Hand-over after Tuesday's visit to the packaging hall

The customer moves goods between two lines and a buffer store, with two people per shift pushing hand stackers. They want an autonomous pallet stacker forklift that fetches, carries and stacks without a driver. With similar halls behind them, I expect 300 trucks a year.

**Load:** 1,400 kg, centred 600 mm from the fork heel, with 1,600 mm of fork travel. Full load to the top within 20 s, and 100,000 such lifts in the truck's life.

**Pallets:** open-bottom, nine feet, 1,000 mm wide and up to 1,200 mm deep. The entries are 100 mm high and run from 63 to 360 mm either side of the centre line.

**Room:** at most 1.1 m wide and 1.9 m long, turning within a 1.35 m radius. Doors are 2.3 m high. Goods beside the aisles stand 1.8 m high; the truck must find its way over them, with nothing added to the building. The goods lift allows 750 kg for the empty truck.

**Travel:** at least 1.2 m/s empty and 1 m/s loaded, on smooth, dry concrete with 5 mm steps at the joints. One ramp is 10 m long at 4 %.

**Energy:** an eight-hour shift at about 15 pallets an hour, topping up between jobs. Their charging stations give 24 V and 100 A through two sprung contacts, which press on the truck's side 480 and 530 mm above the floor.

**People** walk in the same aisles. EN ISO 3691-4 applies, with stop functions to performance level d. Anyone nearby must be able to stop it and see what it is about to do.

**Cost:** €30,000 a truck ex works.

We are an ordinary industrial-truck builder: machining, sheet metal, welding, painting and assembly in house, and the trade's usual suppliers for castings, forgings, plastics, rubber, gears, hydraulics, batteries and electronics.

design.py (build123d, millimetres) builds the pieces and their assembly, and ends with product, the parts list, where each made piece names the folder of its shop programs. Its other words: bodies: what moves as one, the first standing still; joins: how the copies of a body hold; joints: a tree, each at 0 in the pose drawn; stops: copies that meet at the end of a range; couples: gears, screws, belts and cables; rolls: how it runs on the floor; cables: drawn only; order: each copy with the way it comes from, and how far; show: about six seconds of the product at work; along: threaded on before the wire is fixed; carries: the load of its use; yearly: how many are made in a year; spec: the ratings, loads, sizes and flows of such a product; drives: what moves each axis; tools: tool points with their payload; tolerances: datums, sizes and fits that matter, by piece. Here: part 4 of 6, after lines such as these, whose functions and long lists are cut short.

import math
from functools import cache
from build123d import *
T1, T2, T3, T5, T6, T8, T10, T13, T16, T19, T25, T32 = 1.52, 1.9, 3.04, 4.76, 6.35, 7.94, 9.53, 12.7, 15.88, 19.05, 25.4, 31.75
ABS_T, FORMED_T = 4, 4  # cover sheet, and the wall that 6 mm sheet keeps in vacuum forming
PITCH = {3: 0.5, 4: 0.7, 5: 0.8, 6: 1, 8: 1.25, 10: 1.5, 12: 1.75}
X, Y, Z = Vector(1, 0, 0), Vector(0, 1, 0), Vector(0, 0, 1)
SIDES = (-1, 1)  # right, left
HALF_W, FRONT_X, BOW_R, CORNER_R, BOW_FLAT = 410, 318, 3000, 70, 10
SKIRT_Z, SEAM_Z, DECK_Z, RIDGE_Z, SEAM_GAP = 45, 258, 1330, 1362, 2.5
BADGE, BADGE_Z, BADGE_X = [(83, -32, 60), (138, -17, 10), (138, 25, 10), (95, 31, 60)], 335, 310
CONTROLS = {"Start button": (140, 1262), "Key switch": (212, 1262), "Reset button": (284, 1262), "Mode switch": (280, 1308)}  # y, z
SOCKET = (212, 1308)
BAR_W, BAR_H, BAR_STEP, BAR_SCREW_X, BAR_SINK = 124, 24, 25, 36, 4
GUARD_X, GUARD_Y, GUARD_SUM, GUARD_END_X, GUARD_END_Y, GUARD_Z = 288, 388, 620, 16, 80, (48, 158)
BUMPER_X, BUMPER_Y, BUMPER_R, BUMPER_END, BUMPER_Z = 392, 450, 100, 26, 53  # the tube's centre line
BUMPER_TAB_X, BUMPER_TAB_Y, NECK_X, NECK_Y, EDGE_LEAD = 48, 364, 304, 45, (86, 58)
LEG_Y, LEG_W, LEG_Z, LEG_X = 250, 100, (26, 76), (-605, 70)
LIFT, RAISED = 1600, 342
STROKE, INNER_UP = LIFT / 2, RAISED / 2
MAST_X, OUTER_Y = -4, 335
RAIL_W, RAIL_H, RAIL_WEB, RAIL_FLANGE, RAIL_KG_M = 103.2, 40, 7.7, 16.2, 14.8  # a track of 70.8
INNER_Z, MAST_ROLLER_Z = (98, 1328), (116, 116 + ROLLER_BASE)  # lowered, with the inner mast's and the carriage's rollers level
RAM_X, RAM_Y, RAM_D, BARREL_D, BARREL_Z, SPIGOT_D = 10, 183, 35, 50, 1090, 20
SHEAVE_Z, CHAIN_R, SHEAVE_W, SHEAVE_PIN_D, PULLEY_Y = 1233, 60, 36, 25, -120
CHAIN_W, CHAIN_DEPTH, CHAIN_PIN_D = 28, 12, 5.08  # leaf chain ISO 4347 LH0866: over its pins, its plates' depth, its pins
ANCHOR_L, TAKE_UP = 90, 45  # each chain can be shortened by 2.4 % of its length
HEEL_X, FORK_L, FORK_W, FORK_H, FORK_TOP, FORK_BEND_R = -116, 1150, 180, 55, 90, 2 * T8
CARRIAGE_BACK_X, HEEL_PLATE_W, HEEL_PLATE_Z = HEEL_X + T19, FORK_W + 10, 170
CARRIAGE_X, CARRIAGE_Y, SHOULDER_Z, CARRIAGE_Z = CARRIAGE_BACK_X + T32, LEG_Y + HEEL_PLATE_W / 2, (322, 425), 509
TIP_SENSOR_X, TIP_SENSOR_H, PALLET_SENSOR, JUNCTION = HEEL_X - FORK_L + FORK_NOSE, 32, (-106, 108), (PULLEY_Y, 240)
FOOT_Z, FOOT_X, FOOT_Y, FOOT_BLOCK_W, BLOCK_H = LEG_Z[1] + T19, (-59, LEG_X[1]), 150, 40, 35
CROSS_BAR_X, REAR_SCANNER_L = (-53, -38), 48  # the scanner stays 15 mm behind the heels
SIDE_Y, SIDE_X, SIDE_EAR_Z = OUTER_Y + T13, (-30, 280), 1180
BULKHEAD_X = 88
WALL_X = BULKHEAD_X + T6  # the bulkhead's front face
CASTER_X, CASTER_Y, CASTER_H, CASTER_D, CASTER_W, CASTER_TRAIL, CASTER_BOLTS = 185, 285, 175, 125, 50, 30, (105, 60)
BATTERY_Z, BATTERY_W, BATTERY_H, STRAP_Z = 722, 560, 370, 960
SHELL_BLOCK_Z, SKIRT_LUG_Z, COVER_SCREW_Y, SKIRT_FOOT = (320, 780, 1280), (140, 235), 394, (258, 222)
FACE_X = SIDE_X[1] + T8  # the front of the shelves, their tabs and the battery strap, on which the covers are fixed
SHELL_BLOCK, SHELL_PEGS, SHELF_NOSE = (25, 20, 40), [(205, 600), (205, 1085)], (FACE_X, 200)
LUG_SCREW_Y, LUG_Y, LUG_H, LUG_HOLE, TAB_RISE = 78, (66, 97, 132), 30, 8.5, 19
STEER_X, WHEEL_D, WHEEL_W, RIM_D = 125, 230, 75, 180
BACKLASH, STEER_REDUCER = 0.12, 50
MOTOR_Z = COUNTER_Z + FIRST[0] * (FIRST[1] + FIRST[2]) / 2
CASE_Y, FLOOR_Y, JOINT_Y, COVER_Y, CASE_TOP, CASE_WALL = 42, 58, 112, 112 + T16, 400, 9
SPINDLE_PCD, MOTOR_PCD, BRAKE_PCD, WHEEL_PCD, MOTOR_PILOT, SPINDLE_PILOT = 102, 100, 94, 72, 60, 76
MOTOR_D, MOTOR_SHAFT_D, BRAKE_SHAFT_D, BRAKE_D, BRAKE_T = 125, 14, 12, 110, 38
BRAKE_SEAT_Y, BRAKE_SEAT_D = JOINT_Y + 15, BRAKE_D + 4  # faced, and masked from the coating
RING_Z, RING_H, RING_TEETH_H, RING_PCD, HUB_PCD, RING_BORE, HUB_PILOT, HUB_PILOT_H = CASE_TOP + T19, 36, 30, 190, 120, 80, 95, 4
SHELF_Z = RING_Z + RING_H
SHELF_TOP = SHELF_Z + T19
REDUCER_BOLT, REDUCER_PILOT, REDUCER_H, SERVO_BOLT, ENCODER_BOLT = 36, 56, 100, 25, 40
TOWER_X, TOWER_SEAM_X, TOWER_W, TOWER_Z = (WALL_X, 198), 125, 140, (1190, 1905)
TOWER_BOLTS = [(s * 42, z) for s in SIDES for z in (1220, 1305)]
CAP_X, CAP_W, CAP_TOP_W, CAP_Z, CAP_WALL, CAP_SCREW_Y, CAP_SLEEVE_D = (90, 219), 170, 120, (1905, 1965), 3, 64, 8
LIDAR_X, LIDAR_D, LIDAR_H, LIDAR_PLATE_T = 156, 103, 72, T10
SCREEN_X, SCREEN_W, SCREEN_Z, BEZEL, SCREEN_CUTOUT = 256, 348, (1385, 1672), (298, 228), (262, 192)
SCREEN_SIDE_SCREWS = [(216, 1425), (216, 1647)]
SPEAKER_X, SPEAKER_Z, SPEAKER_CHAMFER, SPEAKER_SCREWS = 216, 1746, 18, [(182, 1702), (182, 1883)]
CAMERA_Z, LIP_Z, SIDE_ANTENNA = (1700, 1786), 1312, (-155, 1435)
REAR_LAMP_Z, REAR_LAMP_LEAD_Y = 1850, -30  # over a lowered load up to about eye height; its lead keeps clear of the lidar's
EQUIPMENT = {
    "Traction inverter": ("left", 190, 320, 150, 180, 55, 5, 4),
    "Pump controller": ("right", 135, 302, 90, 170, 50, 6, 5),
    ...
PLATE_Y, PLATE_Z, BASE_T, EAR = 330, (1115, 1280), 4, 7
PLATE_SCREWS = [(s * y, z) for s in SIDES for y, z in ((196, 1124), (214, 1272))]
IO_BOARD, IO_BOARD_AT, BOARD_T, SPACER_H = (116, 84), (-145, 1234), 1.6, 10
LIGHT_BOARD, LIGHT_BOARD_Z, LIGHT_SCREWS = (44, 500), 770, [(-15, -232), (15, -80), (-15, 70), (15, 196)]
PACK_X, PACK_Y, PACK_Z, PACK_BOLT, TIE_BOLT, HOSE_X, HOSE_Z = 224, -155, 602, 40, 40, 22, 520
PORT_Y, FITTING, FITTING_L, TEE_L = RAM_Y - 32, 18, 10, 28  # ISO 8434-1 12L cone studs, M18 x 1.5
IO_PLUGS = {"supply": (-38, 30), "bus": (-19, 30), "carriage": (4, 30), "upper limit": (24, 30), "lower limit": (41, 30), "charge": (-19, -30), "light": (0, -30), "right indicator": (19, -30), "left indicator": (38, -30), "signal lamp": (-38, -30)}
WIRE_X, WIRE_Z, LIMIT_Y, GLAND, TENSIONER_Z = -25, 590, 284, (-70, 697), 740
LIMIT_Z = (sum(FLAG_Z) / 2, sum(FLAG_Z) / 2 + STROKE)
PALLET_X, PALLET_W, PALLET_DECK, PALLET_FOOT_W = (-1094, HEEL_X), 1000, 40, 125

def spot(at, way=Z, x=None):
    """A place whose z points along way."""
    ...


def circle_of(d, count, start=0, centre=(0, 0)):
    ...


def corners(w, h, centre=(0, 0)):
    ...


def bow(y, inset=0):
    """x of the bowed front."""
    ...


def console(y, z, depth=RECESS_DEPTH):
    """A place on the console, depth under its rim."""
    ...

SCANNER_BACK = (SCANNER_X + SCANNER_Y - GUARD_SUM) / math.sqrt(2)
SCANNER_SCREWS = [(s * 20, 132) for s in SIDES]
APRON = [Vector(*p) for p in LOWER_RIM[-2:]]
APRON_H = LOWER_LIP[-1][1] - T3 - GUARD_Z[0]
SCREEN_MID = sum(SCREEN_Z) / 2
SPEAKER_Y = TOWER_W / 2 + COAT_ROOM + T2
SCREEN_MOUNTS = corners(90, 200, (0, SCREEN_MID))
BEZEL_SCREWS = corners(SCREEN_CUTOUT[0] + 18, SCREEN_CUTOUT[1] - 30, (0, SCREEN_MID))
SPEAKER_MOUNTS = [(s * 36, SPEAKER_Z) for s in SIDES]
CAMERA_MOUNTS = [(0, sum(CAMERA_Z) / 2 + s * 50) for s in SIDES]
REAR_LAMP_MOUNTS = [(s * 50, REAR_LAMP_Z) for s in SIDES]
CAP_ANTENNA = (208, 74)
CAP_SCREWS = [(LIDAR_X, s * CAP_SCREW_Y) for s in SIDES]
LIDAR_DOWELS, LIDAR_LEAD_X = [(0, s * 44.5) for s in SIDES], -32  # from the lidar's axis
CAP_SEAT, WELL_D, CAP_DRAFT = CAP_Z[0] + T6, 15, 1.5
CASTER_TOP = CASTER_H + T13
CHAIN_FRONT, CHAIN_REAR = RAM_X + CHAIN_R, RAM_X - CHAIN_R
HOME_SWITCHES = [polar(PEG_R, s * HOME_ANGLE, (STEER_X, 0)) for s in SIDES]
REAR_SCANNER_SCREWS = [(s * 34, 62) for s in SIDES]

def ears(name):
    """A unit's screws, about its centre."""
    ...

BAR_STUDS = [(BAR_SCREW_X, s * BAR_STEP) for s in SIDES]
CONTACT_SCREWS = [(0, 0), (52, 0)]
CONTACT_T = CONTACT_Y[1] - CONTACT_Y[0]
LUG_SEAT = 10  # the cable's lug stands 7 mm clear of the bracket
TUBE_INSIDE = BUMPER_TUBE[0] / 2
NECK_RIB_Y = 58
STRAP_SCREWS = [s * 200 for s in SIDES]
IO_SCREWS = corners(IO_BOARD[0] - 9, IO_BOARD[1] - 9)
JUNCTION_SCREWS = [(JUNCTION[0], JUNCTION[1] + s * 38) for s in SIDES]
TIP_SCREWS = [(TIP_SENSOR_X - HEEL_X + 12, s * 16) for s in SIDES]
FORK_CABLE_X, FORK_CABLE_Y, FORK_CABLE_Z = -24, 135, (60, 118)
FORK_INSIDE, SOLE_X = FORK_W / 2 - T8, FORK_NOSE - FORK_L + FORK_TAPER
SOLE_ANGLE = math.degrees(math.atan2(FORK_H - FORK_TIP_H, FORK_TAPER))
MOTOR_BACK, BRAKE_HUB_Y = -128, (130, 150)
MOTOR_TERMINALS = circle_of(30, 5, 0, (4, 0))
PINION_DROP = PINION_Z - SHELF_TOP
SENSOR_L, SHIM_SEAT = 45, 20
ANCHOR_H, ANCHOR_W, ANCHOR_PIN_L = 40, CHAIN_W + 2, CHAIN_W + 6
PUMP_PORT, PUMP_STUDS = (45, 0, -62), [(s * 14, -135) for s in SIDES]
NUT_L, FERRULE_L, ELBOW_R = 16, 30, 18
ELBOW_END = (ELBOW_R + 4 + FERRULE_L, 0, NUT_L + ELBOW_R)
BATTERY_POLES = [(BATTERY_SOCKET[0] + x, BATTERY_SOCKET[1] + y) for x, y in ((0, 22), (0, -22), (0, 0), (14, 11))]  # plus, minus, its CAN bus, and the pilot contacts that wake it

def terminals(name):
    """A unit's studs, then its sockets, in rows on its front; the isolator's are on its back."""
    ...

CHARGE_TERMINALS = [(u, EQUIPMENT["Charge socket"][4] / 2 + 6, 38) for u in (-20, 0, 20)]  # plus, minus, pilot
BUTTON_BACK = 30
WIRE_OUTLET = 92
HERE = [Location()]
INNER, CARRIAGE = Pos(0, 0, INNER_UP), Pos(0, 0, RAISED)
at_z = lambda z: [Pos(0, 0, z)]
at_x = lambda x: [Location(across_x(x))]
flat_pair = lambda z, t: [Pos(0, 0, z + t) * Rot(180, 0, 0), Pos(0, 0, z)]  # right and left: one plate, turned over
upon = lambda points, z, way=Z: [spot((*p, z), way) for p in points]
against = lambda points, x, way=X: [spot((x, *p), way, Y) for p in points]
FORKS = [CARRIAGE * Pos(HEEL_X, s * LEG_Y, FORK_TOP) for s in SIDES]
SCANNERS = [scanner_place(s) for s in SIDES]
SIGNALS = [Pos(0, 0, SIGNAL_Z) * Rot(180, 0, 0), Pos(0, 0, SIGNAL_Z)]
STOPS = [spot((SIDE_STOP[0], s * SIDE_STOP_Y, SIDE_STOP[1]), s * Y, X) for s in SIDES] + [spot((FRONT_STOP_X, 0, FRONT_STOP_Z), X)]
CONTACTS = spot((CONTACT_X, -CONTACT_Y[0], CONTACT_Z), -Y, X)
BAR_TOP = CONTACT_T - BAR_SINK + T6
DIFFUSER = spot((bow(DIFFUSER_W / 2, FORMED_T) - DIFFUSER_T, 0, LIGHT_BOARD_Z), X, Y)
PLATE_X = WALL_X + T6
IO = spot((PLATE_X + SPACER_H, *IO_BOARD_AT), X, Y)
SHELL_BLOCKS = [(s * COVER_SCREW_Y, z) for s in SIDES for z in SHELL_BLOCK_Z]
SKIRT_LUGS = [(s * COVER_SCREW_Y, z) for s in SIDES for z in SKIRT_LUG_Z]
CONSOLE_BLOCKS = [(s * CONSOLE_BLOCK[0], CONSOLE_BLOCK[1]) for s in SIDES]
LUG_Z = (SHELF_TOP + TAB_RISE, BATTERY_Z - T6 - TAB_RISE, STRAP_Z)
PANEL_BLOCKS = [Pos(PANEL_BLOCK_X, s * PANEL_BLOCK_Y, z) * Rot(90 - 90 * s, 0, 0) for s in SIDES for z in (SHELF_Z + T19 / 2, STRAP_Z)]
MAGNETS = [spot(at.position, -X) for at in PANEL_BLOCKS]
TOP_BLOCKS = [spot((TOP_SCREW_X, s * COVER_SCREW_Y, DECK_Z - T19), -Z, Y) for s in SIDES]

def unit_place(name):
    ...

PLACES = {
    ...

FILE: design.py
    "Fork sole": [at * Pos(SOLE_X, 0, -FORK_H) * Rot(0, SOLE_ANGLE, 0) for at in FORKS],
    "Fork tip sensor": [at * Pos(TIP_SENSOR_X - HEEL_X, 0, -T8) for at in FORKS],
    "Tip screw": [at * Pos(*p, 0) for at in FORKS for p in TIP_SCREWS],
    "Pallet sensor": [CARRIAGE * at for at in against([PALLET_SENSOR], CARRIAGE_BACK_X - 4)],
    "Sensor nut": upon(HOME_SWITCHES, SHELF_Z, -Z) + against([(LIMIT_Y, z) for z in LIMIT_Z], WALL_X) + [CARRIAGE * at for at in against([PALLET_SENSOR], CARRIAGE_X)],
    "Junction box": [CARRIAGE * at for at in against([JUNCTION], CARRIAGE_X)],
    "Junction screw": [CARRIAGE * at for at in against(JUNCTION_SCREWS, CARRIAGE_X + 4)],
    "Pallet": [CARRIAGE * Pos(sum(PALLET_X) / 2, 0, FORK_TOP)],
    "Box": [CARRIAGE * Pos(0, 0, FORK_TOP + PALLET_DECK)],
    # Electrics
    **{name: [unit_place(name)] for name in EQUIPMENT},
    "Unit screw": [unit_place(name) * Pos(*p, BASE_T) for name in EQUIPMENT for p in ears(name)],
    "Electrical plate": at_x(WALL_X),
    "Plate screw": against(PLATE_SCREWS, PLATE_X),
    "IO board": [IO],
    "Light board": [DIFFUSER * Pos(0, 0, -SPACER_H - BOARD_T)],
    "Board spacer": [IO * Pos(*p, -SPACER_H) for p in IO_SCREWS] + [DIFFUSER * Pos(*p, -SPACER_H) for p in LIGHT_SCREWS],
    "Board screw": [IO * Pos(*p, BOARD_T) for p in IO_SCREWS],
    "Light screw": [DIFFUSER * spot((*p, -SPACER_H - BOARD_T), -Z) for p in LIGHT_SCREWS],
    "Battery": at_z(BATTERY_Z),
    "Battery strap": [spot((SIDE_X[1], 0, STRAP_Z), X, Y)],
    "Strap screw": against([(y, STRAP_Z) for y in (*STRAP_SCREWS, *[s * (OUTER_Y + T13 / 2) for s in SIDES])], FACE_X),
    "Rear scanner": [Pos(CROSS_BAR_X[0], 0, 0)],
    "Rear scanner screw": against(REAR_SCANNER_SCREWS, CROSS_BAR_X[0] - 4, -X),
    "Contact plate": [CONTACTS],
    "Contact insert": [CONTACTS * spot((*p, 0), -Z) for p in CONTACT_SCREWS],
    "Contact screw": [CONTACTS * spot((*p, -T3), -Z) for p in CONTACT_SCREWS],
    "Contact bar": [CONTACTS * Pos(0, s * BAR_STEP, CONTACT_T - BAR_SINK) for s in SIDES],
    "Contact stud": [CONTACTS * Pos(*p, BAR_TOP) for p in BAR_STUDS],
    "Contact bush": [CONTACTS * spot((*p, 0), -Z) for p in BAR_STUDS],
    "Contact nut": [CONTACTS * spot((*p, -LUG_SEAT), -Z) for p in BAR_STUDS],
    "Stop button": STOPS,
    **{name: [console(*p)] for name, p in CONTROLS.items()},
    "Button nut": [at * spot((0, 0, -t), -Z) for at, t in zip(STOPS + [console(*p) for p in CONTROLS.values()], [T3] * 2 + [FORMED_T] * 5)],
    "Service socket": [console(*SOCKET)],
    "Socket nut": [console(*SOCKET) * spot((0, 0, -FORMED_T), -Z)],
    # Tower
    "Tower back": HERE,
    "Tower front": HERE,
    "Tower nut plate": at_x(TOWER_X[0] + T3),
    "Tower top": at_z(TOWER_Z[1]),
    "Drip lip": [Pos(TOWER_X[1], 0, LIP_Z)],
    "Tower screw": against(TOWER_BOLTS, BULKHEAD_X, -X),
    "Lidar cap": HERE,
    "Cap sleeve": upon(CAP_SCREWS, CAP_SEAT + CAP_WALL) + upon([(LIDAR_X, 0)], CAP_Z[1] - CAP_WALL, -Z),
    "Cap screw": upon(CAP_SCREWS, CAP_SEAT + CAP_WALL + 1),
    "Lidar plate": [Pos(LIDAR_X, 0, CAP_Z[1])],
    "Lidar dowel": [Pos(LIDAR_X, y, CAP_Z[1] - CAP_WALL) for x, y in LIDAR_DOWELS],
    "Navigation lidar": [Pos(LIDAR_X, 0, CAP_Z[1] + LIDAR_PLATE_T)],
    "Lidar window": [Pos(LIDAR_X, 0, CAP_Z[1] + LIDAR_PLATE_T)],
    "Lidar screw": upon([(LIDAR_X, 0)], CAP_Z[1] - CAP_WALL - 1, -Z),
    "Long antenna": upon([CAP_ANTENNA], CAP_Z[0], -Z),
    "Short antenna": against([SIDE_ANTENNA], TOWER_X[1], -X),
    "Speaker": against([(0, SPEAKER_Z)], TOWER_X[1]),
    "Camera": [spot((TOWER_X[0], 0, sum(CAMERA_Z) / 2), -X, -Y)],
    "Signal lamp": [spot((TOWER_X[0], 0, REAR_LAMP_Z), -X, -Y)],
    "Fitting screw": against(SPEAKER_MOUNTS, TOWER_X[1] + 3) + against(CAMERA_MOUNTS + REAR_LAMP_MOUNTS, TOWER_X[0] - 3, -X),
    "Speaker cover": HERE,
    "Screen back": HERE,
    "Screen case": HERE,
    "Screen": against([(0, SCREEN_MID)], SCREEN_X),
    "Screen glass": against([(0, SCREEN_MID)], SCREEN_X),
    "Bezel screw": against(BEZEL_SCREWS, SCREEN_X - T2, -X),
    "Screen back screw": against(SCREEN_MOUNTS, TOWER_X[1] + T3),
    "Side screw": [spot((x, s * y, z), s * Y) for y, points in ((SPEAKER_Y, SPEAKER_SCREWS), (SCREEN_W / 2, SCREEN_SIDE_SCREWS)) for s in SIDES for x, z in points],
    # Skirt and bumper
    "Skirt": HERE,
    "Skirt lug": [spot((T5 + T6 * (y < 0), y, z), X if y > 0 else -X, Y if y > 0 else -Y) for y, z in SKIRT_LUGS],
    "Skirt foot": flat_pair(CASTER_TOP, T6),
    "Neck lug": at_z(SKIRT_Z),
    "Neck rib": [spot((bow(NECK_RIB_Y + T6, T3), y, SKIRT_Z + T10), -Y, X) for y in (-NECK_RIB_Y, NECK_RIB_Y + T6)],
    **{f"{hand} {what}": HERE for hand in ("Right", "Left") for what in ("upper lip", "lower lip", "guard wall", "shell", "seam strip")},
    "Guard apron": [spot((middle.X, s * middle.Y, GUARD_Z[0] + APRON_H / 2), (-way.Y, s * way.X, 0), (way.X, s * way.Y, 0)) * Pos(0, 0, 1) for middle, way in [((APRON[0] + APRON[1]) / 2, APRON[0] - APRON[1])] for s in SIDES],
    "Grommet": [spot((EDGE_LEAD[0], GUARD_Y, EDGE_LEAD[1]), -Y)],
    "Safety scanner": SCANNERS,
    "Scanner window": SCANNERS,
    "Scanner screw": [at * spot((-SCANNER_BACK - T3, *p), -X) for at in SCANNERS for p in SCANNER_SCREWS],
    "Indicator": SIGNALS,
    "Indicator lens": SIGNALS,
    "Skirt screw": against(SKIRT_LUGS, 0, -X),
    "Skirt foot screw": upon([(SKIRT_FOOT[0], s * SKIRT_FOOT[1]) for s in SIDES], CASTER_TOP + T6),
    "Bumper tube": at_z(BUMPER_Z),
    "Lead sleeve": [spot((EDGE_LEAD[0], BUMPER_Y + TUBE_INSIDE, EDGE_LEAD[1]), -Y)],
    "Safety edge": at_z(BUMPER_Z),
    "Bumper arm": [Pos(BUMPER_TAB_X, s * BUMPER_TAB_Y, SKIRT_Z - T10) * Rot(0, 0, 90 - 90 * s) for s in SIDES],
    "Bumper tongue": at_z(SKIRT_Z - T6),
    "Bumper screw": upon([(NECK_X, s * NECK_Y) for s in SIDES], SKIRT_Z + T10),
    "Bumper arm screw": upon([(BUMPER_TAB_X, s * BUMPER_TAB_Y) for s in SIDES], SKIRT_Z + T10),
    # Covers
    "Front moulding": HERE,
    "Badge": against([(0, BADGE_Z)], BADGE_X),
    "Diffuser": [DIFFUSER],
    "Panel block": PANEL_BLOCKS,
    "Panel magnet": MAGNETS,
    "Console block": [Pos(WALL_X, *p) for p in CONSOLE_BLOCKS],
    "Shell block": against(SHELL_BLOCKS, T5) + TOP_BLOCKS,
    "Peg block": [spot((x, s * (HALF_W - ABS_T), z), -s * Y, X) for s in SIDES for x, z in SHELL_PEGS],
    "Shell peg": [spot((x, s * (HALF_W - ABS_T - 4), z), -s * Y) for s in SIDES for x, z in SHELL_PEGS],
    "Cover insert": against(SHELL_BLOCKS, T5, -X) + against(CONSOLE_BLOCKS, WALL_X, -X) + MAGNETS + [at * Rot(180, 0, 0) for at in TOP_BLOCKS],
    "Shell screw": against(SHELL_BLOCKS, 0, -X),
    "Top screw": [at * spot((0, 0, -T19), -Z) for at in TOP_BLOCKS],
    "Shell lug": [Pos(0, 0, z) * Rot(90 - 90 * s, 0, 0) for s in SIDES for z in LUG_Z],
    "Lug screw": against([(s * LUG_SCREW_Y, z) for s in SIDES for z in LUG_Z], FACE_X + T2),
    "Moulding screw": against(CONSOLE_BLOCKS, BULKHEAD_X, -X),
}


# ---------------------------------------------------------------- the product

S355, S235, C45, CRMO, FREE_CUTTING = "structural steel S355", "mild steel S235", "steel C45", "alloy steel 42CrMo4", "free-cutting steel 11SMnPb30"
GEAR_STEEL, IRON, ALUMINIUM, ACETAL = "case-hardening steel 16MnCr5", "ductile iron", "aluminium 6061-T6", "acetal (POM)"
GREY, BLUE_GREY, LIGHT_GREY, BLACK, YELLOW = "#4a5260 paint", "#4c5a72 paint", "#7d8696 paint", "#18181a paint", "#ffcc10 paint"
ZINC, BLACKENED, PLASTIC, RUBBER, RED, TREAD = "zinc steel", "blackened steel", "black plastic", "#2c2c30 rubber", "#e23a14 plastic", "#a8652f plastic"
CASTER = "spring-loaded swivel castor 125 x 50, polyurethane, 400 kg, with adjustable preload"  # set to 300 N, so that the drive wheel keeps its grip
TRACTION_MOTOR = "AC traction motor 24 V 1.5 kW, 3000 rpm, 4.8 N m, with a two-channel 1024 pulse safety encoder"
BRAKE = "spring-applied brake 24 V 25 W, 7 N m, with friction flange and two hand-release screws"
SLEWING_RING = "sealed four-point slewing ring bearing, 90 outer teeth, module 2.5"
REDUCER_NAME = f"planetary gearbox {STEER_REDUCER}:1, size 70"
STEERING_SERVO = "servo motor 24 V 400 W, 3000 rpm, 1.27 N m, with encoder"
ANGLE_ENCODER = "absolute multi-turn safety encoder 58 mm, two channels, with a keyed 10 mm shaft"
MAST_ROLLER = "combined roller bearing 70.1 mm for Standard 1, its side roller adjustable by shims"
CYLINDER = "single-acting hydraulic cylinder, 35 mm ram, 800 stroke, 180 bar, with rod seal and wiper"
LEAF_CHAIN = "leaf chain ISO 4347 LH0866 (BL466), pitch 12.7, lacing 6 x 6, 66.7 kN minimum tensile strength"
POWER_PACK = "hydraulic power pack: DC motor 24 V 2.2 kW, gear pump 10 l/min, tank, check, proportional lowering and 180 bar relief valves"
LIDAR = "3D navigation lidar, 16 channels, 8 W"
SCREEN = "12.1 inch touch panel, 24 V 12 W"
SCANNER = "safety laser scanner, 270 degrees, 24 V 4 W"


def made(folder, material, finish):
    return {"folder": folder, "material": material, "finish": finish}


def bought(name, finish, grams, **more):
    return {"bought": name, "finish": finish, "grams": grams, **more}


def rail(z0, z1, ends=""):
    return bought(f"hot-rolled mast rail Standard 1 NbV in S450J2, cut to {z1 - z0:.0f}{ends}", GREY, round(RAIL_KG_M * (z1 - z0), -2), material=S355)


def thread(is_male, d, start, run, pitch=None):
    return {"male": is_male, "d": d, "pitch": pitch or PITCH[d], "from": list(start), "to": list(Vector(start) + run)}


def male(d, z0, z1, pitch=None):
    return thread(True, d, (0, 0, z0), Z * (z1 - z0), pitch)


def taps(d, points, z, depth):
    return [thread(False, d, (*p, z), Z * depth) for p in points]


def cone_stud(start, way):
    return thread(True, FITTING, start, way * FITTING_L, 1.5)


SWIVEL_NUT = thread(False, FITTING, (0, 0, 0), Z * FITTING_L, 1.5)
PIECES = {
    "Leg": made("leg", S355, GREY),
    "Right cheek": made("right_cheek", S355, GREY),
    "Left cheek": made("left_cheek", S355, GREY),
    "Nose block": made("nose_block", S355, GREY),
    "Cross bar": made("cross_bar", S355, GREY),
    "Foot plate": made("foot_plate", S355, GREY),
    "Foot block": made("foot_block", S355, GREY),
    "Bumper lug": made("bumper_lug", S355, GREY),
    "Outer upright": rail(FOOT_Z, DECK_Z, ", its flanges bevelled at one end"),
    "Right side plate": made("right_side_plate", S355, GREY),
    "Left side plate": made("left_side_plate", S355, GREY),
    "Caster shelf": made("caster_shelf", S355, GREY),
    "Drive shelf": made("drive_shelf", S355, GREY),
    "Bay guard": made("bay_guard", S235, GREY),
    "Bulkhead": made("bulkhead", S355, GREY),
    "Battery shelf": made("battery_shelf", S355, GREY),
    "Wing": made("wing", S355, GREY),
    "Eye pad": made("eye_pad", S355, GREY),
    "Deck": made("deck", S235, GREY),
    "Panel tab": made("panel_tab", S355, GREY),
    "Stop bracket": made("stop_bracket", S235, GREY),
    "Contact bracket": made("contact_bracket", S235, GREY),

    "Drive shelf edging": bought("rubber edge trim for 19 mm plate, cut to length", RUBBER, 19, material="rubber EPDM"),
    "Battery shelf edging": bought("rubber edge trim for 6 mm plate, cut to length", RUBBER, 10, material="rubber EPDM"),
    "Motor lead grommet": bought("rubber edge trim for 19 mm plate, cut to length for a 64 mm hole", RUBBER, 10, material="rubber EPDM"),
    "Eye bolt": bought("lifting eye bolt M12, grade 8, in the shape of DIN 580, 1,600 kg pulled straight", ZINC, 180, threads=[male(12, 0, -20.5)]),
    "Pivot bush": bought("wrapped PTFE-lined bush 16 x 18 x 10", "bronze", 4, material="phosphor bronze"),
    "Pivot pin": made("pivot_pin", CRMO, BLACKENED),
    "Rocker": made("rocker", S355, ZINC),
    "Roll pin": bought("ISO 8752 spring pin 5 x 36", BLACKENED, 4),
    "Roller axle": made("roller_axle", CRMO, BLACKENED),
    "Roller spacer": made("roller_spacer", FREE_CUTTING, ZINC),
    "Load roller": bought("polyurethane load roller 80 x 70 on a steel core, 47 mm seats", TREAD, 850),
    "Roller bearing inner": {"bought": "BEARING 6204"},
    "Roller bearing outer": {"bought": "BEARING 6204"},
    "Caster plate": bought(CASTER, ZINC, 1800, threads=taps(10, corners(*CASTER_BOLTS), CASTER_H, -12)),
    "Caster fork": bought(CASTER, ZINC, 1100),
    "Caster wheel": bought(CASTER, TREAD, 1400),
    "Caster screw": {"bought": "ISO4762 M10x25"},
    "Gear case": made("gear_case", IRON, BLACK),
    "Gear cover": made("gear_cover", S355, BLACK),
    "Cover dowel": {"bought": "ISO2338 6x20"},
    "Cover screw": {"bought": "ISO4762 M6x30"},
    "Filler plug": {"bought": "ISO4026 M12x12"},
    "Breather": bought("gearbox breather plug M10", "brass", 12, threads=[male(10, 0, -8)]),
    "Spindle": made("spindle", C45, BLACKENED),
    "Spindle screw": {"bought": "ISO4762 M8x25"},
    "Wheel bearing cup": bought("tapered roller bearing 32007, 35 x 62 x 18", "steel", 90),
    "Wheel bearing cone": bought("tapered roller bearing 32007, 35 x 62 x 18", "steel", 130),
    "Wheel seal": bought("radial lip seal 45 x 62 x 7", RUBBER, 18, material="rubber NBR"),
    "Wheel shaft": made("wheel_shaft", CRMO, "steel"),
    "Bearing spacer": made("bearing_spacer", C45, "steel"),
    "Wheel key": bought("DIN 6885 A parallel key 8 x 7 x 45", "steel", 19),
    "Wheel gear": made("wheel_gear", GEAR_STEEL, "steel"),
    "Shaft washer": made("shaft_washer", S355, ZINC),
    "Shaft screw": {"bought": "ISO10642 M8x30"},
    "Wheel hub": made("wheel_hub", C45, BLACK),
    "Drive tyre": bought("polyurethane tyre 230 x 75, 92 Shore A, bonded to the hub", TREAD, 1500),
    "Wheel screw": {"bought": "ISO4762 M10x20"},
    "Countershaft": made("countershaft", GEAR_STEEL, "steel"),
    "Counter key": bought("DIN 6885 A parallel key 8 x 7 x 20", "steel", 8),
    "Counter gear": made("counter_gear", GEAR_STEEL, "steel"),
    "Counter shim": bought("DIN 988 shim ring 17 x 24 x 1", "steel", 2),
    "Counter bearing inner": {"bought": "BEARING 6203"},
    "Counter bearing outer": {"bought": "BEARING 6203"},
    "End cap": bought("gearbox sealing cap 30 x 4, rubber on a steel cup", RUBBER, 5, material="rubber NBR"),
    "Traction motor stator": bought(TRACTION_MOTOR, BLACK, 7500, threads=taps(8, circle_of(MOTOR_PCD, 4, 45), CASE_Y, -18)),
    "Traction motor rotor": bought(TRACTION_MOTOR, "steel", 3700),
    "Traction encoder": bought(TRACTION_MOTOR, PLASTIC, 150),
    "Motor screw": {"bought": "ISO4762 M8x25"},
    "Motor pinion": made("motor_pinion", GEAR_STEEL, "steel"),
    "Pinion circlip": bought("DIN 471 circlip 14", BLACKENED, 1),
    "Pinion seal": bought("radial lip seal 14 x 30 x 7", RUBBER, 6, material="rubber NBR"),
    "Brake flange": bought(BRAKE, "steel", 260),
    "Brake": bought(BRAKE, BLACK, 1500),
    "Brake hub": bought(BRAKE, "steel", 60),
    "Brake disc": bought(BRAKE, "steel", 70),
    "Brake key": bought("DIN 6885 A parallel key 4 x 4 x 18", "steel", 2),
    "Brake circlip": bought("DIN 471 circlip 12", BLACKENED, 0.5),
    "Brake screw": {"bought": "ISO4762 M5x45"},
    "Steering plate": made("steering_plate", S355, BLACK),
    "Hanger screw": {"bought": "ISO10642 M10x35"},
    "Slewing gear": bought(SLEWING_RING, "steel", 4300),
    "Slewing hub": bought(SLEWING_RING, "steel", 3700, threads=taps(10, circle_of(HUB_PCD, 6, 30), RING_H, -22)),
    "Ring screw": {"bought": "ISO4762 M8x35"},
    "Hub screw": {"bought": "ISO4762 M10x35"},
    "Stop peg": made("stop_peg", CRMO, BLACKENED),
    "Home switch": bought("inductive proximity switch M12, 4 mm, 24 V", "nickel", 30, threads=[male(12, 0, SENSOR_L, 1)]),
    "Steering reducer case": bought(REDUCER_NAME, "aluminium", 2100, threads=taps(5, corners(2 * SERVO_BOLT, 2 * SERVO_BOLT), REDUCER_H, -12)),
    "Steering reducer output": bought(REDUCER_NAME, "steel", 550, threads=taps(6, [(0, 0)], PINION_DROP + 1, 18)),
    "Steering reducer input": bought(REDUCER_NAME, "steel", 120),
    "Reducer screw": {"bought": "ISO4762 M6x20"},
    "Steering pinion": made("steering_pinion", GEAR_STEEL, "steel"),
    "Pinion washer": made("pinion_washer", S355, ZINC),
    "Pinion screw with thread lock": {"bought": "ISO4762 M6x20"},
    "Steering motor stator": bought(STEERING_SERVO, BLACK, 1000),
    "Steering motor rotor": bought(STEERING_SERVO, "steel", 420),
    "Servo screw": {"bought": "ISO4762 M5x16"},
    "Steering encoder": bought(ANGLE_ENCODER, "aluminium", 260),
    "Encoder shaft": bought(ANGLE_ENCODER, "steel", 70, threads=taps(4, [(0, 0)], PINION_DROP, 12)),
    "Encoder pinion": made("encoder_pinion", ACETAL, PLASTIC),
    "Encoder washer": bought("mudguard washer 4.3 x 20 x 1.5", ZINC, 3.5),
    "Encoder end screw": {"bought": "ISO4762 M4x10"},  # with thread lock
    "Encoder screw": {"bought": "ISO4762 M6x20"},
    "Inner upright": rail(*INNER_Z),
    "Roller pad": made("roller_pad", S355, GREY),
    "Head plate": made("head_plate", S355, GREY),
    "Portal": made("portal", S355, GREY),
    "Yoke cheek": made("yoke_cheek", S355, GREY),
    "Yoke block": made("yoke_block", S355, GREY),
    "Ram set screw": {"bought": "ISO4026 M6x16"},
    "Mast roller bolt": bought(MAST_ROLLER, "steel", 330),
    "Mast roller ring": bought(MAST_ROLLER, "steel", 440),
    "Mast roller insert": bought(MAST_ROLLER, "steel", 65),
    "Mast roller shim": bought("DIN 988 shim ring 15 x 21 x 1.5", "steel", 2),
    "Mast side roller": bought(MAST_ROLLER, "steel", 40),
    "Sheave": made("sheave", C45, BLACKENED),
    "Sheave bearing inner": bought("sealed ball bearing 6305, 25 x 62 x 17", "steel", 70),
    "Sheave bearing outer": bought("sealed ball bearing 6305, 25 x 62 x 17", "steel", 160),
    "Sheave shim": bought("steel shim ring 25 x 33 x 1", "steel", 3),
    "Pulley pin": made("pulley_pin", CRMO, BLACKENED),
    "Sheave pin": made("sheave_pin", CRMO, BLACKENED),
    "Pin shim": bought("DIN 988 shim ring 25 x 35 x 1.5", "steel", 5.5),
    "Sheave circlip": bought("DIN 471 circlip 25", BLACKENED, 2),
    "Cable pulley": made("cable_pulley", ACETAL, PLASTIC),
    "Pulley circlip": bought("DIN 471 circlip 20", BLACKENED, 1),
    "Right cylinder barrel": bought(f"{CYLINDER}, right hand", BLACK, 6000, threads=[cone_stud((HOSE_X - RAM_X, RAM_Y - PORT_Y, HOSE_Z), Y)]),
    "Left cylinder barrel": bought(f"{CYLINDER}, left hand", BLACK, 6000, threads=[cone_stud((HOSE_X - RAM_X, PORT_Y - RAM_Y, HOSE_Z), -Y)]),
    "Right cylinder ram": bought(f"{CYLINDER}, right hand", "chrome", 7100),
    "Left cylinder ram": bought(f"{CYLINDER}, left hand", "chrome", 7100),
    "Barrel set screw": {"bought": "ISO4026 M6x16"},
    "Chain anchor": bought(f"anchor bolt M12, class 10.9, with clevis pin, for {LEAF_CHAIN}", BLACKENED, 220, threads=[male(12, 0, -ANCHOR_L)]),
    "Anchor nut": {"bought": "ISO7040 M12"},  # class 10: it carries the chain's whole pull
    "Anchor lock nut": {"bought": "ISO4035 M12"},
    "Pump manifold": bought(POWER_PACK, "aluminium", 3800, threads=[thread(False, 10, (WALL_X - PACK_X, 0, s * PACK_BOLT), X * 22) for s in SIDES] + [thread(False, 6, (0, -30, s * TIE_BOLT), Y * 20) for s in SIDES] + [cone_stud(PUMP_PORT, -Z)]),
    "Pump motor": bought(POWER_PACK, BLACK, 7800),
    "Tie bolt": {"bought": "ISO4762 M6x150"},
    "Oil tank": bought(POWER_PACK, "white plastic", 3600),
    "Pack screw with thread lock": {"bought": "ISO4762 M10x20"},
    "Hose tee": bought("ISO 8434-1 swivel run tee 12L, 250 bar", ZINC, 130, threads=[SWIVEL_NUT, cone_stud((0, 0, TEE_L + 12), Z), cone_stud((14, 0, TEE_L), X)]),
    "Hose end": bought("straight crimped hose end 12L with swivel nut, 250 bar", ZINC, 80, threads=[SWIVEL_NUT]),
    "Hose elbow": bought("90 degree crimped hose end 12L with swivel nut, 250 bar", ZINC, 100, threads=[SWIVEL_NUT]),
    "Height encoder": bought("draw-wire absolute safety encoder, 2,000 mm, two channels", "aluminium", 520),
    "Wire clip": bought("draw-wire end fitting M6", ZINC, 6, threads=[male(6, 0, -12)]),
    "Limit switch": bought("inductive proximity switch M12, 4 mm, 24 V", "nickel", 30, threads=[male(12, 0, SENSOR_L, 1)]),
    "Cable gland": bought("cable gland M12 x 1.5", PLASTIC, 5, threads=[male(12, 0, -8, 1.5)]),
    "Cable tensioner": bought("spring cable tensioner with clamp, 30 N, 60 mm of travel", ZINC, 120),
    "Tensioner screw": {"bought": "ISO4762 M5x10"},
    "Carriage plate": made("carriage_plate", S355, GREY),
    "Heel plate": made("heel_plate", S355, GREY),
    "Roller plate": made("roller_plate", S355, GREY),
    "Wire arm": made("wire_arm", S355, GREY),
    "Chain lug": made("chain_lug", S355, GREY),
    "Fork": made("fork", S355, GREY),
    "Fork rib": made("fork_rib", S355, GREY),
    "Fork sole": made("fork_sole", S355, GREY),
    "Fork tip sensor": bought("photoelectric distance sensor, 24 V", PLASTIC, 40, threads=taps(4, [(12, y) for x, y in TIP_SCREWS], 0, -10)),
    "Tip screw": {"bought": "ISO10642 M4x16"},
    "Pallet sensor": bought("photoelectric proximity sensor M12, 24 V", "nickel", 30, threads=[male(12, 0, SENSOR_L, 1)]),
    "Sensor nut": {"bought": "ISO4035 M12x1"},
    "Junction box": bought("sensor distribution box, 3 x M8", PLASTIC, 90),
    "Junction screw": {"bought": "ISO4762 M5x10"},
    "Pallet": bought("nine-foot plastic pallet", "#4f6cf0 plastic", 6500, material="HDPE", prop=True),
    "Box": bought("display box", "#17171a paint", 9000, material="plywood", prop=True),
    "Traction inverter": bought("AC traction inverter 24 V 250 A, CANopen, with a logic supply input, safe stop ramp and safe torque off", "aluminium", 1900),
    "Pump controller": bought("DC pump motor controller 24 V 200 A, CANopen, with a logic supply input, a safe enable and a proportional valve output", "aluminium", 1100),
    "Steering drive": bought("servo drive 24 V 60 A peak, CANopen, with a logic supply input and safe torque off", BLACK, 600),
    "Steering fuse": bought("bolt-down fuse holder with a 50 A fuse", PLASTIC, 60),
    "Charge contactor": bought("DC contactor 24 V 125 A", PLASTIC, 450),
    "Main fuse": bought("twin fuse holder with a common stud, 250 A and 125 A", PLASTIC, 180),
    "Main contactor": bought("DC contactor 24 V 250 A with mirror contact", PLASTIC, 650),
    "Isolator": bought("battery isolator switch 250 A with two fused taps, 20 A and 5 A", RED, 300),
    "Minus bar": bought("insulated bus bar 250 A, six M8 studs", PLASTIC, 220),
    "Converter": bought("isolated DC/DC converter 24 V to 24 V 300 W with an enable input", "aluminium", 480),
    "Safety controller": bought("safety controller, PL d, 24 V, with speed and position monitoring and Ethernet", "#e8c010 plastic", 400),
    "Navigation computer": bought("fanless navigation computer 24 V 35 W with inertial sensor and wireless client", BLACK, 1100),
    "Network switch": bought("industrial Ethernet switch, 6 ports with power, 24 V", BLACK, 250),
    "Precharge unit": bought("precharge unit 24 V: relay and 10 ohm 50 W resistor", "aluminium", 130),
    "Logic fuses": bought("fuse block 24 V, three ways of 3 A", PLASTIC, 70),
    "Safety drive module": bought("safety drive module, PL d, 24 V: encoder input with repeater, two-pole brake output and two safe outputs", "#e8c010 plastic", 180),
    "Charge socket": bought("panel charging socket 24 V 120 A, with pilot contacts and a sprung flap", PLASTIC, 220),
    "Unit screw": {"bought": "ISO4762 M5x10"},
    "Electrical plate": made("electrical_plate", ALUMINIUM, "aluminium"),
    "Plate screw": {"bought": "ISO4762 M6x12"},
    "IO board": made("io_board", "FR4", "green plastic"),
    "Light board": made("light_board", "FR4", "green plastic"),
    "Board spacer": bought("nylon spacer 3.2 x 6 x 10", "white plastic", 0.2, material="PA6"),
    "Board screw": {"bought": "ISO7380 M3x16"},
    "Light screw": {"bought": "ISO7380 M3x18"},
    "Battery": bought("lithium iron phosphate battery 24 V 180 Ah with protection, thermistors, CANopen management and a 320 A plug", "#2b2f36 paint", 58000, threads=[thread(False, 6, (SIDE_X[1], y, STRAP_Z - BATTERY_Z), X * -12) for y in STRAP_SCREWS]),
    "Battery strap": made("battery_strap", S355, GREY),
    "Strap screw": {"bought": "ISO7380 M6x16"},
    "Rear scanner": bought("compact 2D obstacle lidar, 24 V, Ethernet", PLASTIC, 130),
    "Rear scanner screw": {"bought": "ISO4762 M5x10"},
    "Contact plate": made("contact_plate", ACETAL, PLASTIC),
    "Contact insert": {"bought": "INSERT M5x8"},
    "Contact screw": {"bought": "ISO4762 M5x10"},
    "Contact bar": made("contact_bar", "copper", "copper"),
    "Contact stud": {"bought": "ISO10642 M6x40"},
    "Contact bush": made("contact_bush", "copper", "copper"),
    "Contact nut": {"bought": "ISO7040 M6"},
    "Stop button": bought("emergency stop button 22 mm, two break contacts", RED, 50, threads=[male(22, 0, -14, 1.5)]),
    "Start button": bought("illuminated push button 22 mm, 24 V", "white plastic", 30, threads=[male(22, 0, -14, 1.5)]),
    "Key switch": bought("key switch 22 mm", "steel", 45, threads=[male(22, 0, -14, 1.5)]),
    "Reset button": bought("push button 22 mm, stainless", "steel", 35, threads=[male(22, 0, -14, 1.5)]),
    "Mode switch": bought("rotary selector switch 22 mm", "#1a2036 plastic", 40, threads=[male(22, 0, -14, 1.5)]),
    "Button nut": bought("panel ring nut M22 x 1.5", PLASTIC, 3, threads=[thread(False, 22, (0, 0, 0), Z * 6, 1.5)]),
    "Service socket": bought("USB-C panel socket, 16 mm", PLASTIC, 10, threads=[male(16, 0, -14, 1)]),
    "Socket nut": bought("panel nut M16 x 1", "nickel", 2, threads=[thread(False, 16, (0, 0, 0), Z * 3, 1)]),
    "Tower back": made("tower_back", S235, BLUE_GREY),
    "Tower front": made("tower_front", S235, BLUE_GREY),
    "Tower nut plate": made("tower_nut_plate", S235, BLUE_GREY),
    "Tower top": made("tower_top", S235, BLUE_GREY),
    "Drip lip": made("drip_lip", S235, BLUE_GREY),
    "Tower screw": {"bought": "ISO4762 M10x20"},
    "Lidar cap": made("lidar_cap", "ABS", "#7d8696 plastic"),
    "Cap sleeve": bought("flanged steel sleeve for M6, 3 long", ZINC, 1.4),
    "Cap screw": {"bought": "ISO4762 M6x10"},
    "Lidar plate": made("lidar_plate", ALUMINIUM, "aluminium"),
    "Lidar dowel": {"bought": "ISO2338 4x16"},
    "Navigation lidar": bought(LIDAR, "aluminium", 780, threads=taps(6, [(0, 0)], 0, 11)),
    "Lidar window": bought(LIDAR, "#1b2a6b plastic", 50),
    "Lidar screw": {"bought": "ISO4762 M6x20"},
    "Long antenna": bought("wireless rod antenna, 98 mm", PLASTIC, 12, threads=[male(4, 0, -8)]),
    "Short antenna": bought("wireless rod antenna, 60 mm", PLASTIC, 9, threads=[male(4, 0, -8)]),
    "Speaker": bought("loudspeaker 50 mm, 8 ohm, 5 W", PLASTIC, 70),
    "Camera": bought("depth camera for pallet recognition, Ethernet", LIGHT_GREY, 260),
    "Signal lamp": bought("flat amber LED signal lamp 24 V 3 W, left and right halves switched apart", "#f09a1c plastic", 60),
    "Fitting screw": {"bought": "ISO7380 M4x6"},
    "Speaker cover": made("speaker_cover", S235, BLUE_GREY),
    "Screen back": made("screen_back", S235, BLUE_GREY),
    "Screen case": made("screen_case", S235, BLUE_GREY),
    "Screen": bought(SCREEN, PLASTIC, 1500, threads=taps(4, [(y, z - SCREEN_MID) for y, z in BEZEL_SCREWS], 0, 5.5)),
    "Screen glass": bought(SCREEN, "#dfe8fa plastic", 170),
    "Bezel screw": {"bought": "ISO7380 M4x6"},
    "Screen back screw": {"bought": "ISO7380 M5x6"},
    "Side screw": {"bought": "ISO7380 M5x6"},
    "Skirt": made("skirt", S235, GREY),
    "Skirt lug": made("skirt_lug", S235, GREY),
    "Skirt foot": made("skirt_foot", S235, GREY),
    "Neck lug": made("neck_lug", S235, GREY),
    "Neck rib": made("neck_rib", S235, GREY),
    "Right upper lip": made("right_upper_lip", S235, BLACK),
    "Right lower lip": made("right_lower_lip", S235, BLACK),
    "Right guard wall": made("right_guard_wall", S235, BLACK),
    "Right shell": made("right_shell", "ABS", YELLOW),
    "Right seam strip": made("right_seam_strip", "ABS", PLASTIC),
    "Left upper lip": made("left_upper_lip", S235, BLACK),
    "Left lower lip": made("left_lower_lip", S235, BLACK),
    "Left guard wall": made("left_guard_wall", S235, BLACK),
    "Guard apron": made("guard_apron", S235, BLACK),
    "Left shell": made("left_shell", "ABS", YELLOW),
    "Left seam strip": made("left_seam_strip", "ABS", PLASTIC),
    "Grommet": bought("rubber grommet for an 8 mm hole, 5 mm bore", RUBBER, 0.3, material="rubber EPDM"),
    "Safety scanner": bought(SCANNER, "#2a7fe0 plastic", 210, threads=[thread(False, 4, (-SCANNER_BACK, *p), X * 12) for p in SCANNER_SCREWS]),
    "Scanner window": bought(SCANNER, PLASTIC, 40),
    "Scanner screw": {"bought": "ISO7380 M4x10"},
    "Indicator": bought("flexible amber LED strip 24 V 3 W in silicone, self-adhesive", "white plastic", 45),
    "Indicator lens": made("indicator_lens", "acrylic", "white plastic"),
    "Skirt screw": {"bought": "ISO7380 M6x12"},
    "Skirt foot screw": {"bought": "ISO7380 M8x16"},
    "Bumper tube": made("bumper_tube", S235, LIGHT_GREY),
    "Lead sleeve": bought("rubber cable sleeve 4 x 6, 22 long", RUBBER, 0.4, material="rubber EPDM"),
    "Safety edge": bought("pressure-sensitive safety edge 30 x 36, self-adhesive", RUBBER, 1100, material="rubber EPDM"),
    "Bumper arm": made("bumper_arm", S355, LIGHT_GREY),
    "Bumper tongue": made("bumper_tongue", S235, LIGHT_GREY),
    "Bumper screw": {"bought": "ISO7380 M8x16"},
    "Bumper arm screw": {"bought": "ISO7380 M8x20"},
    "Front moulding": made("front_moulding", "ABS", LIGHT_GREY),
    "Badge": made("badge", "stainless steel 304", "stainless steel"),
    "Diffuser": made("diffuser", "acrylic", "#b8ffd9 plastic"),
    "Panel block": made("panel_block", "ABS", PLASTIC),
    "Panel magnet": bought("neodymium pot magnet 25 x 7 with an M6 stud, 200 N", "nickel", 27, threads=[male(6, 0, -10)]),
    "Console block": made("console_block", "ABS", PLASTIC),
    "Shell block": made("shell_block", "ABS", PLASTIC),
    "Peg block": made("peg_block", "ABS", PLASTIC),
    "Shell peg": {"bought": "ISO2338 8x70"},
    "Cover insert": {"bought": "INSERT M6x12"},
    "Shell screw": {"bought": "ISO7380 M6x16"},
    "Top screw": {"bought": "ISO7380 M6x30"},
    "Shell lug": made("shell_lug", S235, ZINC),
    "Lug screw": bought("ISO 7380-2 flanged button head screw M6 x 8", ZINC, 4, threads=[male(6, 0, -8)]),
    "Moulding screw": {"bought": "ISO7380 M6x16"},
}


# ---------------------------------------------------------------- chains, hoses and cables

CHAIN, HOSE, STEEL_WIRE = (CHAIN_DEPTH, BLACKENED), (12, "black rubber"), (1, "stainless steel")
PLUS, MINUS, CHARGE_PLUS, CHARGE_MINUS, PHASE = (11, "red rubber"), (11, "black rubber"), (8, "red rubber"), (8, "black rubber"), (8, "orange rubber")  # 35 and 16 mm2
CORE, SIGNAL, NETWORK, SENSOR, COAX = (6, "orange rubber"), (5, "grey rubber"), (5, "green rubber"), (4, "black rubber"), (3, "black rubber")  # CORE is a single 6 mm2 core


def wire(kind, *way):
    """A cable through corners (x, y, z) or (x, y, z, radius); a name says which body carries the points after it."""
    body, stops, through = "frame", [], []
    for item in way:
        if isinstance(item, str):
            body = item
        else:
            x, y, z, radius = (*item, 3.2 * kind[0])[:4]
            stops.append((body, Vector(x, y, z), radius))
    runs = [(b[1] - a[1]).normalized() for a, b in zip(stops, stops[1:])]
    for (body, at, radius), a, b in zip(stops, [runs[0], *runs], [*runs, runs[-1]]):
        half = math.radians(a.get_angle(b)) / 2
        bend = [(at, a)] if half < 0.01 else [(at - a * radius * math.tan(half), a), (at + (b - a).normalized() * radius * (1 / math.cos(half) - 1), (a + b).normalized()), (at + b * radius * math.tan(half), b)]
        for p, heading in bend:
            if not through or (p - Vector(through[-1][1])).length > 1:
                through.append([body, [round(v, 2) for v in p], [round(v, 4) for v in heading]])
    return {"d": kind[0], "finish": kind[1], "through": through}


def on(name, x=0, y=0, z=0, copy=1):
    """A point of a piece."""
    return (PLACES[name][copy - 1] * Pos(x, y, z)).position


def terminal(name, k):
    return on(name, *terminals(name)[k])


def second_lug(name, k, side):
    """The flank of a stud that takes two cables."""
    return terminal(name, k) - X * 1.5 + side * 6


def plug(name):
    return on("IO board", *IO_PLUGS[name], BOARD_T)


def battery_pole(k):
    return on("Battery", *BATTERY_POLES[k], BATTERY_H + 6)


def control_back(name, more=0, copy=1):
    return on(name, z=-BUTTON_BACK - more, copy=copy)


def hose_end(copy):
    return on("Hose elbow", *ELBOW_END, copy=copy)


def scanner_lead(copy):
    """Comes down outside the side plate and the castor."""
    z = SCANNER_SCREWS[0][1]
    return (216, SIDES[copy - 1] * 364, z), *[on("Safety scanner", -SCANNER_BACK - more, 0, z, copy) for more in (12, 0)]


def motor_lead(k, top):
    """Rises through the slewing ring's bore and arches to the left raceway, where it is first tied: it twists over 0.6 m, 150 degrees a metre."""
    end = on("Traction motor stator", 78, *MOTOR_TERMINALS[k])
    return "drive unit", end, end + Z * 15, "frame", (end.X, end.Y, top, 40)


def over_wheel(y):
    return "inner mast", *[(x, y, INNER_UP + SHEAVE_Z + CHAIN_R, CHAIN_R) for x in (CHAIN_FRONT, CHAIN_REAR)], "carriage"


def tip_lead(side, start):
    y, (low, high), x = side * FORK_CABLE_Y, [z + RAISED for z in FORK_CABLE_Z], HEEL_X + FORK_CABLE_X
    down = HEEL_X + 6  # behind the heel plates' faces, out of the pallet's reach
    run, end = side * (LEG_Y - FORK_W / 2 + T8 + 14), TIP_SENSOR_X + 24
    across = [(start.X, start.Y, high + 70), (start.X, y, high + 70)] if side > 0 else []
    on_rib = [(x - 40, run, low), (x - 120, run - side * 10, low - 3), (HEEL_X + SOLE_X + 90, run - side * 10, low - 3), (HEEL_X + SOLE_X, run - side * 6, low + 8)]
    return "carriage", start, *across, (start.X, y, high), (down, y, high), (down, y, low), (x, y, low), (x, run, low), *on_rib, (end + 60, side * LEG_Y, low + 10), (end, side * LEG_Y, low + 10)


MOTOR_TOP, BRAKE_Y, WIRE_LEAD_Z = MOTOR_Z + 67, BRAKE_SEAT_Y + BRAKE_T / 2, SHELF_TOP + 12
HOSE_R, HOSE_BOW_R = (hose_end(2).Y - hose_end(1).Y) / 2, 120  # DN 8 hose asks for 90
PUMP_HOSE = on("Hose end", z=NUT_L + 4 + FERRULE_L), hose_end(3)
SLACK_Z, SLACK_R = GLAND[1] - 80, (GLAND[0] - PULLEY_Y) / 2
CABLES = [
    *[{"name": LEAF_CHAIN, **wire(CHAIN, on("Chain anchor", z=ANCHOR_H, copy=k + 1), *over_wheel(s * RAM_Y), on("Chain anchor", z=ANCHOR_H, copy=k + 3))} for k, s in enumerate(SIDES)],
    wire(STEEL_WIRE, on("Height encoder", z=WIRE_OUTLET), "carriage", on("Wire clip", z=9)),
    wire(HOSE, PUMP_HOSE[0], (*(PUMP_HOSE[0] + X * 33), HOSE_BOW_R), (*(PUMP_HOSE[1] - X * 33), HOSE_BOW_R), PUMP_HOSE[1]),  # pump to the tee on the right cylinder
    wire(HOSE, hose_end(1), *[(*(hose_end(k) + Z * (HOSE_R + 10)), HOSE_R) for k in (1, 2)], hose_end(2)),  # on to the left cylinder
    wire(SIGNAL, "drive unit", (STEER_X + 32, 0, MOTOR_TOP), (STEER_X + 76, 0, MOTOR_TOP), (STEER_X + 76, BRAKE_Y, MOTOR_TOP), (STEER_X + 76, BRAKE_Y, MOTOR_Z), (STEER_X + BRAKE_D / 2, BRAKE_Y, MOTOR_Z)),  # brake
    wire(SIGNAL, "drive unit", (STEER_X, -26, MOTOR_TOP), (STEER_X, MOTOR_BACK - 11, MOTOR_TOP), (STEER_X, MOTOR_BACK - 11, MOTOR_Z + 35)),  # traction encoder
    wire(SENSOR, *tip_lead(-1, on("Junction box", -FORK_CABLE_Y - JUNCTION[0], -31, 15))),
    wire(SENSOR, *tip_lead(1, on("Junction box", 15, -31, 3))),
    wire(SENSOR, "carriage", on("Junction box", 14, -31, 18), on("Junction box", 14, -60, 18), on("Pallet sensor", 0, 36, SENSOR_L + 22), on("Pallet sensor", z=SENSOR_L + 22), on("Pallet sensor", z=SENSOR_L + 8)),
    wire(PLUS, battery_pole(0), (250, -35, 1146), terminal("Main fuse", 1)),  # battery plug to fuse
    wire(PLUS, terminal("Main fuse", 0), (192, -54, 1146), (192, -126, 1146), (264, -126, 1146), (264, -126, 1228), (264, 180, 1228), (176, 180, 1228), (176, 180, 1155), terminal("Isolator", 1)),  # fuse to isolator
    wire(PLUS, terminal("Isolator", 0), (194, 174, 1155), (122, 174, 1155), (122, 174, 1230), (206, 174, 1230), (206, 62, 1230), (206, 62, 1148), terminal("Main contactor", 0)),  # isolator to main contactor
    wire(PLUS, terminal("Main contactor", 2), (228, 100, 1148), (228, 304, 1148), (228, 304, 444), (228, 230, 444), (228, 230, 338), terminal("Traction inverter", 4)),  # inverter plus
    wire(PLUS, terminal("Main contactor", 1), (220, 80, 1148), (220, 80, 1220), (220, -20, 1220), (220, -20, 1108), (112, -20, 1108), (112, -310, 1108), (112, -310, 538), (226, -310, 538), (226, -310, 446), (226, -208, 446), (154, -208, 446), (154, -208, 356), terminal("Pump controller", 0)),  # pump controller plus
    wire(MINUS, battery_pole(1), (250, -79, 1154), (178, -79, 1154), (178, -79, 1236), (178, -164, 1236), (178, -164, 1164), terminal("Minus bar", 0)),  # battery plug to minus bar
    wire(MINUS, terminal("Minus bar", 1), (246, -145, 1164), (246, -145, 1236), (246, 66, 1236), (246, 66, 1160), (246, 306, 1160), (246, 306, 418), (136, 306, 418), (136, 226, 418), (209, 226, 418), (209, 226, 338), terminal("Traction inverter", 3)),  # inverter minus
    wire(MINUS, terminal("Minus bar", 3), (190, -164, 1132), (190, -164, 1204), (190, -296, 1204), (190, -296, 1104), (116, -296, 1104), (116, -296, 428), (208, -296, 428), (208, -224, 428), (135, -224, 428), (135, -224, 356), terminal("Pump controller", 1)),  # pump controller minus
    wire(PLUS, terminal("Pump controller", 2), (116, -218, 356), (116, -218, 442), (116, -290, 442), (210, -290, 442), on("Pump motor", *PUMP_STUDS[0], -64)),  # pump motor
    wire(MINUS, terminal("Pump controller", 5), (116, -224, 320), (194, -224, 320), (194, -224, 392), (194, -306, 392), (194, -306, 484), (122, -306, 484), (122, -218, 484), (238, -218, 484), (238, -290, 484), on("Pump motor", *PUMP_STUDS[1], -64)),  # pump motor
    wire(PLUS, terminal("Pump controller", 3), (154, -234, 320), (294, -234, 320), (294, -234, 422), (222, -234, 422), terminal("Steering fuse", 1)),  # to the steering fuse
    wire(CHARGE_PLUS, on("Contact stud", z=-40, copy=2), (142, -322, 530), (142, -322, 704), (198, -322, 704), (198, 196, 704), (198, 196, 620), terminal("Charge contactor", 0)),  # upper contact bar
    wire(CHARGE_PLUS, terminal("Charge contactor", 1), (240, 215, 620), (240, 296, 620), (240, 296, 1146), (240, 54, 1146), (176, 54, 1146), (176, -16, 1146), terminal("Main fuse", 2)),  # charge contactor to fuse
    wire(CHARGE_MINUS, on("Contact stud", z=-40), on("Contact stud", z=-47), on("Contact stud", 0, 14, -77), (142, -290, 494), (142, -290, 718), (200, -290, 718), (200, -290, 1132), (200, -145, 1132), terminal("Minus bar", 4)),  # lower contact bar
    wire(CHARGE_PLUS, on("Charge socket", *CHARGE_TERMINALS[0]), (174, 386, 778), (174, 292, 778), (174, 292, 708), (226, 292, 708), (226, 216, 708), (162, 216, 708), second_lug("Charge contactor", 1, Z)),  # charge socket plus, behind the 125 A fuse
    wire(CHARGE_MINUS, on("Charge socket", *CHARGE_TERMINALS[1]), (154, 386, 778), (154, 290, 778), (102, 290, 778), (102, 290, 1066), (174, 290, 1066), (174, 290, 1132), (174, -126, 1132), terminal("Minus bar", 5)),  # charge socket minus
    wire(SENSOR, on("Charge socket", *CHARGE_TERMINALS[2]), (134, 386, 776), (200, 386, 776), (200, 308, 776), (200, 308, 1128), (200, -46, 1128), (264, -46, 1128), battery_pole(3)),  # charge socket's pilot, which wakes the battery
    wire(SENSOR, terminal("Isolator", 3), (176, 310, 1124), (146, 310, 1124), (146, 310, 1250), (146, 228, 1250), (146, 228, 1304), terminal("Precharge unit", 2)),  # precharge, from the 5 A tap
    wire(SENSOR, terminal("Precharge unit", 0), (150, 192, 1304), (150, 192, 1112), (190, 192, 1112), (190, 80, 1112), (162, 80, 1112), second_lug("Main contactor", 1, -Z)),  # precharge, to the contactor's load side
    wire(PHASE, *motor_lead(0, 690), (144, 304, 690), (144, 304, 436), (88, 304, 436), (88, 238, 436), (190, 238, 436), (190, 238, 338), terminal("Traction inverter", 2)),  # traction motor U
    wire(PHASE, *motor_lead(1, 676), (134, 298, 676), (134, 298, 446), (134, 228, 446), (242, 228, 446), (242, 228, 338), (171, 228, 338), terminal("Traction inverter", 1)),  # traction motor V
    wire(PHASE, *motor_lead(2, 676), (117, 294, 676), (117, 294, 338), (60, 294, 338), (60, 238, 338), (152, 238, 338), terminal("Traction inverter", 0)),  # traction motor W
    wire(SIGNAL, *motor_lead(3, 694), (118, 292, 694), (162, 292, 694), (162, 224, 694), (162, 224, 560), terminal("Safety drive module", 2)),  # traction encoder, both channels
    wire(SIGNAL, terminal("Safety drive module", 5), (152, 224, 528), (152, 282, 528), (152, 282, 418), (152, 242, 418), (152, 242, 302), terminal("Traction inverter", 5)),  # traction encoder, repeated
    wire(SIGNAL, *motor_lead(4, 694), (134, 292, 694), (134, 292, 726), (170, 292, 726), (170, 292, 688), (170, 204, 688), (170, 204, 560), terminal("Safety drive module", 1)),  # brake
    wire(CORE, terminal("Steering fuse", 0), (242, -258, 422, 19), (242, -258, 384, 19), terminal("Steering drive", 0)),  # steering drive plus
    wire(CORE, terminal("Pump controller", 4), (135, -252, 320), (135, -252, 280), (222, -252, 280), (222, -252, 384), terminal("Steering drive", 1)),  # steering drive minus
    wire(CORE, terminal("Steering drive", 2), (242, -250, 352), (282, -250, 352), (282, -250, 448), (236, -250, 448), (236, -300, 448), (236, -300, 496), (168, -300, 496), (168, 168, 496), (232, 168, 496), (232, 168, 674), on("Steering motor stator", 10, 38, 100)),  # steering motor U
    wire(CORE, terminal("Steering drive", 3), (222, -252, 352), (176, -252, 352), (176, -252, 446), (176, -292, 446), (176, -292, 494), (176, 160, 494), (222, 160, 494), (222, 160, 674), on("Steering motor stator", 0, 38, 100)),  # steering motor V
    wire(CORE, terminal("Steering drive", 4), (242, -244, 320), (184, -244, 320), (184, -244, 442), (184, -286, 442), (184, -286, 494), (184, 64, 494), (184, 64, 674), (144, 64, 674), (144, 158, 674), (212, 158, 674), on("Steering motor stator", -10, 38, 100)),  # steering motor W
    wire(SIGNAL, terminal("Steering drive", 5), (222, -252, 320), (172, -252, 320), (172, -288, 320), (172, -288, 422), (108, -288, 422), (108, -288, 710), (108, 156, 710), (108, 156, 654), (222, 156, 654), on("Steering motor stator", 0, 38, 80)),  # steering motor's encoder
    wire(SENSOR, terminal("Steering drive", 6), (242, -260, 288), (200, -260, 288), (200, -314, 288), (200, -314, 504), (200, -166, 504), (130, -166, 504), (130, -131, 504), on("Home switch", z=SENSOR_L + 8)),  # home switch
    wire(SENSOR, terminal("Steering drive", 7), (222, -262, 288), (222, -262, 260), (256, -262, 260), (256, -262, 448), (256, -294, 448), (256, -294, 480), (256, 46, 480), (130, 46, 480), (130, 46, 508), (130, 131, 508), on("Home switch", z=SENSOR_L + 8, copy=2)),  # home switch
    wire(SIGNAL, terminal("Steering drive", 8), (242, -256, 256), (242, -256, 220), (154, -256, 220), (154, -256, 284), terminal("Pump controller", 6)),  # CAN
    wire(SIGNAL, terminal("Pump controller", 7), (135, -254, 284), (100, -254, 284), (100, -254, 370), (166, -254, 370), (166, -254, 446), (166, -290, 446), (166, -290, 496), (126, -290, 496), (126, -290, 1082), (188, -290, 1082), (188, -290, 1118), (188, 172, 1118), (188, 172, 1182), (188, 236, 1182), terminal("Navigation computer", 8)),  # CAN
    wire(SIGNAL, terminal("Traction inverter", 7), (190, 216, 302), (190, 216, 436), (190, 312, 436), (238, 312, 436), (238, 312, 1218), (238, 274, 1218), terminal("Navigation computer", 4)),  # CAN
    wire(SIGNAL, battery_pole(2), (250, -57, 1146), (196, -57, 1146), (196, -57, 1182), (196, 274, 1182), terminal("Navigation computer", 10)),  # CAN, from the battery's management
    wire(SIGNAL, terminal("Navigation computer", 11), (206, 294, 1182), (206, 294, 1264), (206, -164, 1264), plug("bus")),  # CAN
    wire(SIGNAL, terminal("Isolator", 2), (194, -200, 1125), (230, -200, 1125), (230, -236, 1125), (170, -236, 1125), (170, -236, 1165), terminal("Converter", 3)),  # converter plus
    wire(SIGNAL, terminal("Minus bar", 2), (172, -126, 1164), (172, -126, 1122), (172, -256, 1122), (172, -256, 1165), terminal("Converter", 2)),  # converter minus
    wire(SENSOR, terminal("Converter", 6), (166, -256, 1135), (166, -256, 1108), (166, -26, 1108), (166, -26, 1158), (166, 166, 1158), (216, 166, 1158), (216, 212, 1158), control_back("Key switch", 12), control_back("Key switch")),  # key, to the converter's enable input
    wire(SIGNAL, terminal("Converter", 0), (180, -294, 1165), (180, -258, 1165), (180, -258, 1201), (180, -302, 1201), terminal("Safety controller", 12)),  # safety controller supply
    wire(SIGNAL, terminal("Converter", 1), (174, -274, 1165), (174, -183, 1165), (174, -183, 1264), plug("supply")),  # IO board supply
    wire(SIGNAL, terminal("Converter", 4), (172, -294, 1135), (172, -330, 1135), (208, -330, 1135), (208, 198, 1135), (208, 198, 1218), (170, 198, 1218), (170, 198, 1182), terminal("Navigation computer", 6)),  # computer supply
    wire(SIGNAL, terminal("Converter", 5), (204, -274, 1135), (204, -274, 1204), (204, 52, 1204), (204, 52, 1168), (164, 52, 1168), (164, 101, 1168), (164, 101, 1205), terminal("Network switch", 6)),  # switch supply
    wire(SIGNAL, terminal("Converter", 7), (170, -236, 1136), (170, -176, 1136), (170, -176, 1304), (170, -212, 1304), terminal("Logic fuses", 3)),  # logic supply
    wire(SENSOR, terminal("Logic fuses", 2), (142, -230, 1304), (142, -230, 1254), (218, -230, 1254), (218, 302, 1254), (218, 302, 444), (218, 236, 444), (218, 236, 330), (170, 236, 330), (170, 236, 302), terminal("Traction inverter", 6)),  # inverter's logic supply

    wire(SENSOR, terminal("Logic fuses", 0), (198, -268, 1304), (198, -268, 1262), (198, -300, 1262), (198, -300, 1080), (124, -300, 1080), (124, -300, 448), (124, -328, 448), (184, -328, 448), (184, -328, 248), (184, -260, 248), (154, -260, 248), terminal("Pump controller", 9)),  # pump controller's logic supply
